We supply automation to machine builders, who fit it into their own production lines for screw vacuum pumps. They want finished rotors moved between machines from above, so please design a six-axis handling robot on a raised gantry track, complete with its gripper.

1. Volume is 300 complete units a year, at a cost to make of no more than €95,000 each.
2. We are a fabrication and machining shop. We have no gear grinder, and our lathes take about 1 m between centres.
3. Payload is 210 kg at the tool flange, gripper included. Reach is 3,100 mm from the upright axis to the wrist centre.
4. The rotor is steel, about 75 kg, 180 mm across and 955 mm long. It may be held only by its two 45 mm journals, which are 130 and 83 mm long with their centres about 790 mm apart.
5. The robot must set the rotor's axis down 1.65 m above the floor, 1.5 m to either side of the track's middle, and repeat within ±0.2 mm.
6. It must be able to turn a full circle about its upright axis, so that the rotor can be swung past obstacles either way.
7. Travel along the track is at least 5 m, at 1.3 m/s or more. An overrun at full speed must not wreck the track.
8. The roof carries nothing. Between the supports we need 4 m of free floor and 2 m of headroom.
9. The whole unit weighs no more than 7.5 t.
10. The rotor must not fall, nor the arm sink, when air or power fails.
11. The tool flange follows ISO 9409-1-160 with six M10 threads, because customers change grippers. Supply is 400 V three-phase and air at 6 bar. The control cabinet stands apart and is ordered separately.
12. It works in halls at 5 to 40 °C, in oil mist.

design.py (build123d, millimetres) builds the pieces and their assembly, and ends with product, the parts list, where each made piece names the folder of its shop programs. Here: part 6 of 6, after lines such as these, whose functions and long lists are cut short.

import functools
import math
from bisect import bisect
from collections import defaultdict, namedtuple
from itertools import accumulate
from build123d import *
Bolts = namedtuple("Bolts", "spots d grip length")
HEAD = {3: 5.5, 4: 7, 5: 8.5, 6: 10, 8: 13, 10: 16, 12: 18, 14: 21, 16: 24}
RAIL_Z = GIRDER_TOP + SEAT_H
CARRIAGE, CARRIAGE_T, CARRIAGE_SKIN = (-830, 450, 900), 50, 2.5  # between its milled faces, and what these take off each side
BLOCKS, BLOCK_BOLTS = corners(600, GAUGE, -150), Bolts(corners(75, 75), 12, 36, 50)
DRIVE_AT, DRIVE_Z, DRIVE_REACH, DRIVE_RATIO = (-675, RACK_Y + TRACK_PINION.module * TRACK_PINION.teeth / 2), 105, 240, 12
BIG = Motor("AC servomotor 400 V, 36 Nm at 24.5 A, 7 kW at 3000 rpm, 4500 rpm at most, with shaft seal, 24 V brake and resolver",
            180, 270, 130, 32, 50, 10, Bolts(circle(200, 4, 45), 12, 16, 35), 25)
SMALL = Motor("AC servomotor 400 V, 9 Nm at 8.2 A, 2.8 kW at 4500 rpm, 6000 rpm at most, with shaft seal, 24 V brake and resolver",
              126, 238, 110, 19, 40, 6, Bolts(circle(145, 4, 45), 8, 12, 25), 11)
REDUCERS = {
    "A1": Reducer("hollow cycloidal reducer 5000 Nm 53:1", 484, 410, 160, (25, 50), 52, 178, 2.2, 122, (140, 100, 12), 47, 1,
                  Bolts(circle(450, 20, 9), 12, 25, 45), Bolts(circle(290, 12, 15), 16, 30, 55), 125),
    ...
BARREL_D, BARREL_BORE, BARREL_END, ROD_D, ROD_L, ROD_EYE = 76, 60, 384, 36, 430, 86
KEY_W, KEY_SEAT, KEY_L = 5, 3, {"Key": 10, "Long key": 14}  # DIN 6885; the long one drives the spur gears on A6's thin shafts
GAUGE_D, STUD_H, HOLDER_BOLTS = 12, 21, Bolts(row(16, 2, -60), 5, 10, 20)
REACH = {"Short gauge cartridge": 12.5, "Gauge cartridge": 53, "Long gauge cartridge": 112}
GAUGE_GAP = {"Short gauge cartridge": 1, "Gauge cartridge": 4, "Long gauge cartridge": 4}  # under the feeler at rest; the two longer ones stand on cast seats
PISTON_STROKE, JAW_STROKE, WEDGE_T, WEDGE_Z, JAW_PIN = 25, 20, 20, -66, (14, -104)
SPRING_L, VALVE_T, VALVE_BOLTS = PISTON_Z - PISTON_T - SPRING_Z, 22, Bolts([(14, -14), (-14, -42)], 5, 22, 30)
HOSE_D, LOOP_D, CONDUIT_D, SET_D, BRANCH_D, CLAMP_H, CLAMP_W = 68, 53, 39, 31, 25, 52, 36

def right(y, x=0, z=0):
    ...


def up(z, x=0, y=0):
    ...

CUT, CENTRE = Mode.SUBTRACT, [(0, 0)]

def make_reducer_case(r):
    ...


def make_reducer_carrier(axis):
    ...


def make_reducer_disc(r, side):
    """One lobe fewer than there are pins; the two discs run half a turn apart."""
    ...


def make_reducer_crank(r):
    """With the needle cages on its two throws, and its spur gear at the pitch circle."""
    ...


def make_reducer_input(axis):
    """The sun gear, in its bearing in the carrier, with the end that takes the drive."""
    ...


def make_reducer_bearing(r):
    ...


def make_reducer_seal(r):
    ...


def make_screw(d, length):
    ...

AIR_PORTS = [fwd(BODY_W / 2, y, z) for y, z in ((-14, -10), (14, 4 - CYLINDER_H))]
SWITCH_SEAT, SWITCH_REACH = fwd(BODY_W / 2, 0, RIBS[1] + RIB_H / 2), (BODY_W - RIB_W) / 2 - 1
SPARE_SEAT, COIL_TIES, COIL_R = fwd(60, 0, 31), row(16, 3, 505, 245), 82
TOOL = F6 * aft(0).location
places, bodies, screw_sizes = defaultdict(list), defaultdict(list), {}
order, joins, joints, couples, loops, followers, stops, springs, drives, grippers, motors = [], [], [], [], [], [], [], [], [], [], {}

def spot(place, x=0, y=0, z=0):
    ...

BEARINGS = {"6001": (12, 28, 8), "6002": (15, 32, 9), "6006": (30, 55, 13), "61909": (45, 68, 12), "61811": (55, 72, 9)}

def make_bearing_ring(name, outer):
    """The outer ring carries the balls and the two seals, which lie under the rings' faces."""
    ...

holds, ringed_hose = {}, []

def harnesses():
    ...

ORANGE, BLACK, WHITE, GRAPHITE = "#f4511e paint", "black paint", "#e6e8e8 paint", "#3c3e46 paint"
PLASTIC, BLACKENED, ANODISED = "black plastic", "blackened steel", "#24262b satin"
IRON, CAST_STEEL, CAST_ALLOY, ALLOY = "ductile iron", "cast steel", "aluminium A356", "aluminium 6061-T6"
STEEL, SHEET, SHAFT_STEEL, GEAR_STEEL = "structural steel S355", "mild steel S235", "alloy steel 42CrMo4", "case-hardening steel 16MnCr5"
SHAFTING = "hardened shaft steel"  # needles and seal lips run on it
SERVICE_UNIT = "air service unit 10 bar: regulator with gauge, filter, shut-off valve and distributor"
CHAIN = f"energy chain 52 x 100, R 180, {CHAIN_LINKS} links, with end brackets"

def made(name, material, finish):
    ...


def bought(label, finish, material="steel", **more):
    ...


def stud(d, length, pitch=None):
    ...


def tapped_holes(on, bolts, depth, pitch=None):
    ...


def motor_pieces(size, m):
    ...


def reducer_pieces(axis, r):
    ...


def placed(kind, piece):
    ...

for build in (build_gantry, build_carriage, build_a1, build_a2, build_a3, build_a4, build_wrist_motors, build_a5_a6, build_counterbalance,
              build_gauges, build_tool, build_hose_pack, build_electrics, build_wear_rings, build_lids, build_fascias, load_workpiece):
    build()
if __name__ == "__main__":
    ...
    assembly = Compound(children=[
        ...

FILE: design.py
        *placed("A4 reducer carrier", make_reducer_carrier("A4")),  # A4 reducer carrier
        *placed("A4 reducer seal", make_reducer_seal(REDUCERS["A4"])),  # A4 reducer seal
        *placed("A4 reducer bearing", make_reducer_bearing(REDUCERS["A4"])),  # A4 reducer bearing
        *placed("A4 reducer crank", make_reducer_crank(REDUCERS["A4"])),  # A4 reducer crank
        *placed("A4 reducer input gear", make_reducer_input("A4")),  # A4 reducer input gear
        *placed("A4 reducer disc A", make_reducer_disc(REDUCERS["A4"], 1)),  # A4 reducer disc A
        *placed("A4 reducer disc B", make_reducer_disc(REDUCERS["A4"], -1)),  # A4 reducer disc B
        *placed("A5 reducer case", make_reducer_case(REDUCERS["A5"])),  # A5 reducer case
        *placed("A5 reducer carrier", make_reducer_carrier("A5")),  # A5 reducer carrier
        *placed("A5 reducer seal", make_reducer_seal(REDUCERS["A5"])),  # A5 reducer seal
        *placed("A5 reducer bearing", make_reducer_bearing(REDUCERS["A5"])),  # A5 reducer bearing
        *placed("A5 reducer crank", make_reducer_crank(REDUCERS["A5"])),  # A5 reducer crank
        *placed("A5 reducer input gear", make_reducer_input("A5")),  # A5 reducer input gear
        *placed("A5 reducer disc A", make_reducer_disc(REDUCERS["A5"], 1)),  # A5 reducer disc A
        *placed("A5 reducer disc B", make_reducer_disc(REDUCERS["A5"], -1)),  # A5 reducer disc B
        *placed("A6 reducer case", make_reducer_case(REDUCERS["A6"])),  # A6 reducer case
        *placed("A6 reducer carrier", make_reducer_carrier("A6")),  # A6 reducer carrier
        *placed("A6 reducer seal", make_reducer_seal(REDUCERS["A6"])),  # A6 reducer seal
        *placed("A6 reducer bearing", make_reducer_bearing(REDUCERS["A6"])),  # A6 reducer bearing
        *placed("A6 reducer crank", make_reducer_crank(REDUCERS["A6"])),  # A6 reducer crank
        *placed("A6 reducer input gear", make_reducer_input("A6")),  # A6 reducer input gear
        *placed("A6 reducer disc A", make_reducer_disc(REDUCERS["A6"], 1)),  # A6 reducer disc A
        *placed("A6 reducer disc B", make_reducer_disc(REDUCERS["A6"], -1)),  # A6 reducer disc B
        *placed("Bearing 6001 outer", make_bearing_ring("6001", True)),  # Bearing 6001 outer
        *placed("Bearing 6001 inner", make_bearing_ring("6001", False)),  # Bearing 6001 inner
        *placed("Bearing 6002 outer", make_bearing_ring("6002", True)),  # Bearing 6002 outer
        *placed("Bearing 6002 inner", make_bearing_ring("6002", False)),  # Bearing 6002 inner
        *placed("Bearing 6006 outer", make_bearing_ring("6006", True)),  # Bearing 6006 outer
        *placed("Bearing 6006 inner", make_bearing_ring("6006", False)),  # Bearing 6006 inner
        *placed("Bearing 61909 outer", make_bearing_ring("61909", True)),  # Bearing 61909 outer
        *placed("Bearing 61909 inner", make_bearing_ring("61909", False)),  # Bearing 61909 inner
        *placed("Bearing 61811 outer", make_bearing_ring("61811", True)),  # Bearing 61811 outer
        *placed("Bearing 61811 inner", make_bearing_ring("61811", False)),  # Bearing 61811 inner
        *placed("Screw M3x8", make_screw(3, 8)),  # Screw M3x8
        *placed("Screw M4x10", make_screw(4, 10)),  # Screw M4x10
        *placed("Screw M4x12", make_screw(4, 12)),  # Screw M4x12
        *placed("Screw M4x40", make_screw(4, 40)),  # Screw M4x40
        *placed("Screw M5x10", make_screw(5, 10)),  # Screw M5x10
        *placed("Screw M5x12", make_screw(5, 12)),  # Screw M5x12
        *placed("Screw M5x16", make_screw(5, 16)),  # Screw M5x16
        *placed("Screw M5x20", make_screw(5, 20)),  # Screw M5x20
        *placed("Screw M5x30", make_screw(5, 30)),  # Screw M5x30
        *placed("Screw M6x10", make_screw(6, 10)),  # Screw M6x10
        *placed("Screw M6x16", make_screw(6, 16)),  # Screw M6x16
        *placed("Screw M6x20", make_screw(6, 20)),  # Screw M6x20
        *placed("Screw M6x25", make_screw(6, 25)),  # Screw M6x25
        *placed("Screw M6x30", make_screw(6, 30)),  # Screw M6x30
        *placed("Screw M6x40", make_screw(6, 40)),  # Screw M6x40
        *placed("Screw M8x20", make_screw(8, 20)),  # Screw M8x20
        *placed("Screw M8x25", make_screw(8, 25)),  # Screw M8x25
        *placed("Screw M8x30", make_screw(8, 30)),  # Screw M8x30
        *placed("Screw M8x35", make_screw(8, 35)),  # Screw M8x35
        *placed("Screw M8x40", make_screw(8, 40)),  # Screw M8x40
        *placed("Screw M8x60", make_screw(8, 60)),  # Screw M8x60
        *placed("Screw M10x16", make_screw(10, 16)),  # Screw M10x16
        *placed("Screw M10x25", make_screw(10, 25)),  # Screw M10x25
        *placed("Screw M10x30", make_screw(10, 30)),  # Screw M10x30
        *placed("Screw M10x35", make_screw(10, 35)),  # Screw M10x35
        *placed("Screw M10x40", make_screw(10, 40)),  # Screw M10x40
        *placed("Screw M10x55", make_screw(10, 55)),  # Screw M10x55
        *placed("Screw M10x80", make_screw(10, 80)),  # Screw M10x80
        *placed("Screw M12x30", make_screw(12, 30)),  # Screw M12x30
        *placed("Screw M12x35", make_screw(12, 35)),  # Screw M12x35
        *placed("Screw M12x45", make_screw(12, 45)),  # Screw M12x45
        *placed("Screw M12x50", make_screw(12, 50)),  # Screw M12x50
        *placed("Screw M12x55", make_screw(12, 55)),  # Screw M12x55
        *placed("Screw M12x80", make_screw(12, 80)),  # Screw M12x80
        *placed("Screw M14x45", make_screw(14, 45)),  # Screw M14x45
        *placed("Screw M16x55", make_screw(16, 55)),  # Screw M16x55
        *placed("Screw M16x130", make_screw(16, 130)),  # Screw M16x130
        *placed("Screw M20x60", make_screw(20, 60)),  # Screw M20x60
        *placed("Screw M24x60", make_screw(24, 60)),  # Screw M24x60
    ])

    # rated and peak in N m (the track's in N), and the top speed. Rated is what motor and gearing hold without end, at rest and up to a mean 5 rpm at the joint;
    # an arm axis reaches its top speed for a moment, with the motor at 4500 rpm (the wrist's 5400), where it gives 40% of that without end. The counterbalance adds up to 8200 at A2
    RATINGS = {"track": (6000, 14000, 1400), "A1": (5000, 12500, 105), "A2": (8600, 17500, 101), "A3": (6800, 12250, 107),
               "A4": (1600, 4000, 136), "A5": (1700, 4200, 129), "A6": (1100, 2700, 206)}
    product = {
        "name": "Six-axis gantry robot with twin rotor gripper",
        "yearly": 300,
        "pieces": {
            **made("Post foot", STEEL, WHITE),
            **made("Post side", STEEL, WHITE),
            **made("Post face", STEEL, WHITE),
            **made("Post head", STEEL, WHITE),
            **made("Gusset", STEEL, WHITE),
            **made("Front girder", STEEL, WHITE),
            **made("Rear girder", STEEL, WHITE),
            **made("Cross tie", STEEL, WHITE),
            **made("Rail seat", STEEL, WHITE),
            **made("Rack seat", STEEL, WHITE),
            **made("Stop plate", STEEL, WHITE),
            **made("Stop wall", STEEL, WHITE),
            **made("Stop rib", STEEL, WHITE),
            **made("Stop cheek", STEEL, WHITE),
            **made("Fascia", SHEET, WHITE),
            **made("End guard", SHEET, WHITE),
            **made("Carriage", STEEL, WHITE),
            **made("Jack block", STEEL, BLACKENED),
            **made("Track pinion", GEAR_STEEL, "steel"),
            **made("Base", IRON, BLACK),
            **made("Rotating column", IRON, ORANGE),
            **made("Link arm", IRON, ORANGE),
            **made("Arm", CAST_ALLOY, ORANGE),
            **made("Motor plate", ALLOY, ORANGE),
            **made("Wrist housing", CAST_ALLOY, GRAPHITE),
            **made("Neck", IRON, ORANGE),
            **made("Swing frame", CAST_ALLOY, ORANGE),
            **made("Drum cap", CAST_ALLOY, ORANGE),
            **made("Gear cover", CAST_ALLOY, ORANGE),
            **made("Neck collar", "PA6-GF30", "#34363a plastic"),
            **made("Visor", "PA6-GF30", PLASTIC),
            **made("Tool flange", SHAFT_STEEL, "#eceef0 satin"),
            **made("Cable tube", STEEL, BLACKENED),
            **made("Trailing ring", STEEL, BLACK),
            **made("Stop nose", STEEL, BLACK),
            **made("Ring keeper", STEEL, BLACK),
            **made("Stop dog", SHAFT_STEEL, BLACKENED),
            **made("Gauge holder", STEEL, "zinc steel"),
            **made("A1 wheel", GEAR_STEEL, "steel"),
            **made("A1 pinion", GEAR_STEEL, "steel"),
            **made("A4 pinion", GEAR_STEEL, "steel"),
            **made("A5 pinion", GEAR_STEEL, "steel"),
            **made("A6 pinion", GEAR_STEEL, "steel"),
            **made("A4 wheel", GEAR_STEEL, "steel"),
            **made("A5 wheel", GEAR_STEEL, "steel"),
            **made("A6 wheel", GEAR_STEEL, "steel"),
            **made("A4 drive shaft", SHAFT_STEEL, "steel"),
            **made("A5 drive shaft", SHAFT_STEEL, "steel"),
            **made("A6 drive shaft", SHAFTING, "steel"),
            **made("Cross shaft", SHAFT_STEEL, "steel"),
            **made("Trunnion", SHAFT_STEEL, "steel"),
            **made("Cartridge", SHAFT_STEEL, "steel"),
            **made("Train gear", GEAR_STEEL, "steel"),
            **made("Idler", GEAR_STEEL, "steel"),
            **made("Idler pin", SHAFT_STEEL, "steel"),
            **made("Bearing plug", SHAFT_STEEL, BLACKENED),
            **made("Gear spacer", SHAFT_STEEL, "steel"),
            **made("Pinion sleeve", STEEL, "steel"),
            **made("Cylinder eye", CAST_STEEL, BLACK),
            **made("Barrel", STEEL, BLACK),
            **made("Manifold", CAST_STEEL, BLACK),
            **made("Gland", STEEL, BLACKENED),
            **made("Piston rod", SHAFT_STEEL, "chrome"),
            **made("Pivot bush", "phosphor bronze", "bronze"),
            **made("Pivot pin", SHAFT_STEEL, BLACKENED),
            **made("Rod pin", SHAFT_STEEL, BLACKENED),
            **made("Tool adapter", ALLOY, ANODISED),
            **made("Beam deck", ALLOY, ANODISED),
            **made("Beam side", ALLOY, ANODISED),
            **made("Beam end", ALLOY, "aluminium"),
            **made("Beam bar", ALLOY, "#263b5c satin"),
            **made("Saddle", ALLOY, ANODISED),
            **made("Gripper body", "aluminium 7075-T6", "#9a9370 satin"),
            **made("Cylinder lid", ALLOY, "aluminium"),
            **made("Gripper piston", SHAFT_STEEL, "steel"),
            **made("Grip spring", "spring steel", "steel"),
            **made("Inner grip spring", "spring steel", "steel"),
            **made("Wedge", SHAFT_STEEL, BLACKENED),
            **made("Jaw", SHAFT_STEEL, BLACKENED),
            **made("Finger plate", STEEL, BLACKENED),
            **made("Finger", CAST_STEEL, BLACKENED),
            **made("Vee insert", "steel C45", BLACKENED),
            **made("Tray", "aluminium 5052-H32", "#cfcfc4 paint"),
            **made("Slide pad", "acetal (POM)", PLASTIC),
            **made("Guide collar", ALLOY, ANODISED),
            **made("Guide tube", "aluminium 6063-T6", ANODISED),
            **made("Hose bridge", SHEET, BLACK),
            **made("Elbow bracket", SHEET, BLACK),
            **made("Cable hanger", SHEET, "zinc steel"),
            **made("Cable mast", SHEET, BLACK),
            **made("Interface bracket", SHEET, "zinc steel"),
            **made("Hose holder", SHEET, "zinc steel"),
            **made("Sensor bracket", ALLOY, "aluminium"),
            **made("Outrigger", SHEET, BLACK),
            **made("Cable trough", SHEET, WHITE),
            **made("Socket panel", SHEET, BLACK),
            **made("Junction lid", SHEET, BLACK),
            **made("Converter case", ALLOY, ANODISED),
            **made("Converter lid", ALLOY, ANODISED),
            **made("Converter board", "FR4", "green"),
            **made("Guide cap", ALLOY, ANODISED),
            **made("Guide nose", "acetal (POM)", PLASTIC),
            **made("Spring seat", "PA6-GF30", PLASTIC),
            **made("Return spring", "spring steel", "steel"),
            **made("Nut bar", STEEL, WHITE),
            **made("Fascia stay", SHEET, WHITE),
            **made("A5 steady", "phosphor bronze", "bronze"),
            **made("A6 steady", "phosphor bronze", "bronze"),
            **motor_pieces("Large motor", BIG),
            **motor_pieces("Wrist motor", SMALL),
            **{name: entry for axis, r in REDUCERS.items() for name, entry in reducer_pieces(axis, r).items()},
            **{f"Bearing {name} {part}": bought(f"ball bearing {name}-2RS", "steel") for name in BEARINGS for part in ("outer", "inner")},
            **{name: {"bought": f"{'ISO4762' if d in HEAD else 'ISO4017'} M{d}x{length}"} for name, (d, length) in screw_sizes.items()},
            "Track buffer": bought("hydraulic safety shock absorber 45 x 48 stroke, 1400 J, with flange", BLACKENED, grams=1900),
            "Buffer": bought("stop buffer 44 x 25, M10", "black rubber", "rubber NR", threads=stud(10, 15)),
            "Wrist buffer": bought("stop buffer 44 x 5, M8", "black rubber", "rubber NBR", threads=stud(8, 9)),
            "Rail": bought("ball profile rail guide, size 55", "steel"),
            "Guide block": bought("ball profile rail guide, size 55", "steel", threads=tapped_holes(up(-CARRIAGE_T - RAIL_Z), BLOCK_BOLTS, 18)),
            "Rack": bought("hardened and ground rack, module 4, 39 x 39, quality 6", "steel"),
            "Track gearbox": bought("right-angle planetary gearbox 12:1, 700 Nm", BLACK, grams=28000, threads=tapped_holes(right(-DRIVE_REACH, 0, DRIVE_Z), BIG.bolts, 24)),
            "Gearbox input": bought("right-angle planetary gearbox 12:1, 700 Nm", "steel", grams=3000),
            "Gearbox output": bought("right-angle planetary gearbox 12:1, 700 Nm", "steel", grams=4000),
            "Tube seal": bought("shaft seal 90 x 110 x 12", "black rubber", "rubber NBR"),
            "A3 input seal": bought("shaft seal 48 x 62 x 8", "black rubber", "rubber FKM"),
            "A4 input seal": bought("shaft seal 45 x 65 x 8", "black rubber", "rubber FKM"),
            "Trunnion seal": bought("shaft seal 55 x 72 x 8", "black rubber", "rubber FKM"),
            "Sleeve seal": bought("shaft seal 30 x 55 x 7", "black rubber", "rubber FKM"),
            "Inner shaft seal": bought("shaft seal 30 x 37 x 4", "black rubber", "rubber FKM"),
            "Bulkhead seal": bought("shaft seal 45 x 62 x 7", "black rubber", "rubber FKM"),
            "Gripper rod seal": bought("pneumatic rod seal 20 x 28 x 5", "black rubber", "rubber NBR"),
            "Grommet": bought("grommet 50 x 56 for 15 mm plate", "black rubber", "rubber EPDM"),
            "Grease nipple": bought("grease nipple DIN 71412 A M6", "zinc steel", threads=stud(6, 6)),
            "Sealing washer": bought("sealing ring DIN 7603 A 8 x 14 x 1", "copper", "copper"),
            "Port ring 16": bought("sealing ring DIN 7603 A 16 x 22 x 1.5", "copper", "copper"),
            "Port ring 20": bought("sealing ring DIN 7603 A 20 x 26 x 1.5", "copper", "copper"),
            "Taper plug M16": bought("taper plug DIN 906 M16x1.5", BLACKENED, threads=stud(16, 10, 1.5)),
            "Taper plug M10": bought("taper plug DIN 906 M10x1", BLACKENED, threads=stud(10, 8, 1)),
            "Rod seal": bought("hydraulic rod seal, polyurethane U-cup 36 x 46 x 7.5, 400 bar", "blue rubber", "TPU"),
            "Piston cup": bought("hydraulic piston seal, polyurethane U-cup 60 x 50 x 7.5, 400 bar", "blue rubber", "TPU"),
            "Wiper": bought("rod wiper 36 x 44 x 4", "black rubber", "rubber NBR"),
            "Piston guide ring": bought("band of guide tape 57 x 60 x 5.4, bronze-filled", "brown plastic", "PTFE", flexible=True),
            "Rod guide ring": bought("band of guide tape 36 x 39 x 5.4, bronze-filled", "brown plastic", "PTFE", flexible=True),
            "Cylinder seal": bought("O-ring 55 x 3, 90 Shore A", "black rubber", "rubber NBR"),
            "Piston seal": bought("O-ring 105 x 3", "black rubber", "rubber NBR"),
            "Lid seal": bought("O-ring 117 x 2", "black rubber", "rubber NBR"),
            "Oil plug": bought("screw plug DIN 908 M16x1.5 with captive seal", BLACKENED, threads=stud(16, 12, 1.5)),
            "Pressure gauge": bought("pressure gauge 400 bar, M16x1.5", "steel", grams=120, threads=stud(16, 12, 1.5)),
            "Fill coupling": bought("fill and bleed coupling with check valve, 630 bar, M16x1.5", "zinc steel", threads=stud(16, 12, 1.5)),
            "Rupture disc": bought("screw plug with rupture disc, 330 bar, M16x1.5", "zinc steel", threads=stud(16, 12, 1.5)),
            "Accumulator": bought("diaphragm accumulator 1 l, 330 bar, charged to 160 bar, M20x1.5", BLACK, grams=4200, threads=stud(20, 16, 1.5)),
            "Rod eye": bought("hydraulic rod end 35 mm, M24x2", "steel",
                              threads=[{"male": False, "d": 24, "pitch": 2, "from": [0, 0, -ROD_EYE], "to": [0, 0, 38 - ROD_EYE]}]),
            **{name: bought(f"parallel key DIN 6885 A {KEY_W}x{KEY_W}x{length}", "steel") for name, length in KEY_L.items()},
            "End washer": bought("large washer ISO 7093 M5", "steel"),
            "Shim 12": bought("shim washer DIN 988 12 x 18 x 1", "steel"),
            "Shim 15": bought("shim washer DIN 988 15 x 21 x 1", "steel"),
            "Shim 30": bought("shim washer DIN 988 30 x 42 x 1", "steel"),
            "Circlip 12": bought("circlip DIN 471 12 x 1", BLACKENED, "spring steel", flexible=True),
            "Circlip 15": bought("circlip DIN 471 15 x 1", BLACKENED, "spring steel", flexible=True),
            "Circlip 30": bought("circlip DIN 471 30 x 1.5", BLACKENED, "spring steel", flexible=True),
            "Circlip 45": bought("circlip DIN 471 45 x 1.75", BLACKENED, "spring steel", flexible=True),
            "Needle bearing": bought("sealed needle bearing HK1516-2RS", "steel"),
            "Large mitre gear": bought("lapped mitre gear, module 2.5, 26 teeth", "steel"),
            "Small mitre gear": bought("lapped mitre gear, module 2, 21 teeth", "steel"),
            "Jaw pin": bought("hardened dowel pin ISO 8734 10x36", "steel"),
            "Dowel 6": bought("hardened dowel pin ISO 8734 6x12", "steel"),
            "Diamond pin": bought("hardened diamond locating pin 6x12", "steel"),
            "Dowel 12": bought("heavy slotted spring pin ISO 8752 12x24", "steel"),
            "Flange dowel": {"bought": "ISO2338 10x24"},
            "Air fitting": bought("push-in fitting 8 mm, M10x1", "nickel", "brass", threads=stud(10, 6, 1)),
            "Grip valve": bought("double pilot-operated check valve, flanged, M10x1, 10 bar", "aluminium", ALLOY, grams=170,
                                 threads=[hole for port in AIR_PORTS for hole in tapped_holes(port.offset(VALVE_T), Bolts(CENTRE, 10, 0, 0), 8, 1)]),
            "Jaw switch": bought("measuring inductive sensor M12x1, 24 V, IO-Link", "nickel", "brass", grams=30,
                                 threads=[{"male": True, "d": 12, "pitch": 1, "from": [0, 0, 19], "to": [0, 0, -SWITCH_REACH]}]),
            "Switch nut": {"bought": "ISO4035 M12x1"},
            "Jack nut": {"bought": "ISO4035 M12"},
            "Lock nut M8": {"bought": "ISO7040 M8"},
            "Lock nut M6": {"bought": "ISO7040 M6"},
            "Socket nut": bought("lock nut M20x1.5", "nickel", "brass", threads=[{"male": False, "d": 20, "pitch": 1.5, "from": [0, 0, 0], "to": [0, 0, 4]}]),
            "Set screw M8x12": {"bought": "ISO4026 M8x12"},
            "Set screw M5x20": {"bought": "ISO4026 M5x20"},
            "Earth stud": bought("earthing stud M8 with nut", "brass", "brass", threads=stud(8, 11)),
            "Part sensor": bought("optical part sensor 24 V with swivel lens, stud M8", "red plastic", "ABS", grams=50, threads=stud(8, 8)),
            "Distance sensor": bought("laser distance sensor 24 V with swivel lens, IO-Link, stud M8", "red plastic", "ABS", grams=110, threads=stud(8, 8)),
            "Valve island": bought("fieldbus valve island 24 V 12 W, four 3/2 valves with check valves, four IO-Link inputs", "#d9dbdd paint", ALLOY, grams=2600),
            "Service unit": bought(SERVICE_UNIT, "#d9dbdd paint", ALLOY, grams=900),
            "Air reservoir": bought("air reservoir 0.3 l, 16 bar, on its foot", "#e4e6e8 satin", "stainless steel 304", grams=600),
            "Shut-off knob": bought("push-on knob for the shut-off valve", "red plastic", "PA6", grams=15),
            "Eye bolt": bought("eye bolt DIN 580 M12, shank cut to 15", "zinc steel", threads=stud(12, 15)),
            "Motor socket": bought("modular heavy-duty panel socket 690 V: 9 poles of 40 A, 21 of 16 A, 6 leading earth contacts on its frame", "grey paint", ALLOY, grams=220),
            "Round socket": bought("M23 panel socket, M20x1.5", "nickel", "brass", grams=60, threads=stud(20, 12, 1.5)),
            "Bus socket": bought("M12 panel socket, A-coded, M20x1.5", "nickel", "brass", threads=stud(20, 12, 1.5)),
            "Air bulkhead": bought("push-in bulkhead fitting 8 mm, M20x1.5", "nickel", "brass", threads=stud(20, 12, 1.5)),
            "Cable gland": bought("screening cable gland M12x1.5", "nickel", "brass", threads=stud(12, 6, 1.5)),
            **{name: bought(f"gauge cartridge for zeroing, M12x1, reach {reach} + {2 * GAUGE_GAP[name] + 3} mm", "steel", threads=stud(GAUGE_D, 9, 1)) for name, reach in REACH.items()},
            "Gauge stud": bought("reference stud with centre for zeroing, M8", BLACKENED, threads=stud(8, 9)),
            "Hose clamp": bought("conduit holder NW 52", PLASTIC, "PA6"),
            "Wear ring": bought("slit wear ring for conduit NW 52", "black rubber", "rubber NBR"),
            "Hose band": bought("stretch band for conduit NW 52", "#ded8c4 rubber", "rubber EPDM"),
            "Energy chain": bought(CHAIN, PLASTIC, "PA6-GF30"),
            "Chain bracket": bought(CHAIN, "zinc steel"),
            "Conduit clamp": bought("conduit holder NW 29", PLASTIC, "PA6"),
            "Loop clamp": bought("conduit holder NW 40", PLASTIC, "PA6"),
            "Cable clamp": bought("conduit holder NW 29", PLASTIC, "PA6"),
            "Branch clamp": bought("conduit holder NW 23", PLASTIC, "PA6"),
            "Interface box": bought("coupling box for tool bus and air", "#4a4042 paint", ALLOY, grams=450,
                                    threads=[{"male": False, "d": 20, "pitch": 1.5, "from": spot(SPARE_SEAT.location), "to": spot(SPARE_SEAT.location, z=-14)}]),
            "Spare plug": bought("bus terminating plug, M20x1.5", "#d9dbdd plastic", "PA6", grams=90, threads=stud(20, 12, 1.5)),
            "Pump rotor": bought("screw rotor of a vacuum pump", "polished steel"),
        },
        "bodies": bodies,
        "joins": joins,
        "joints": joints,
        "couples": couples,
        "loops": loops,
        "followers": followers,
        "stops": stops,
        "springs": springs,
        # the A6 motor turns with both A4 and A5
        "drives": drives + [{"joint": axis, "by": motors[axis][2][1:3], "rated": rated, "peak": peak, "speed": speed, "brake": True,
                             **({"with": {"A5": "A4", "A6": "A5"}[axis]} if axis in ("A5", "A6") else {})} for axis, (rated, peak, speed) in RATINGS.items()],
        "tools": [{"on": "Tool flange-1", "at": spot(TOOL), "payload_kg": 210}],  # gripper and rotor, 182 kg, are part of these 210 kg
        "cables": [{"d": HOSE_D, "finish": PLASTIC, "through": ringed_hose}],
        "harnesses": harnesses(),
        "order": order,
        "stands": False,
        "mounted": ["Post foot-1", "Post foot-2"],
        "show": [{"move": {"A2": -45, "A3": 10, "A5": 35, "hose draw": 80}, "seconds": 1.4},
                 {"move": {"track": -2800, "A1": -60, "A6": -60, "hose draw": 80}, "seconds": 2.4},
                 {"move": {"A3": -25, "A4": 30, "A5": 10, "A6": 20, "hose draw": 200}, "seconds": 1.2},
                 {"move": {"A2": 10, "A3": -20, "A4": 0, "A5": 10, "A6": -60, "hose draw": 0}, "seconds": 1.6},
                 {"move": {"left gripper": PISTON_STROKE, "right gripper": PISTON_STROKE}, "seconds": 0.6}],
        "spec": {"grams": 6800000,  # the robot's 1150 kg; tool with rotor (185 kg), carriage (465), and the 7.8 m beam on two posts (5000) are an estimate
                 "work": [{"drive": "left gripper", "by": "fluid", "out": "left gripper jaw 1", "travel": JAW_STROKE, "newtons": 2000, "rated": 5400}],
                 "loads": [{"in": "Barrel-1", "bar": 260}, {"in": "Gripper body-1", "bar": 6}]},
    }
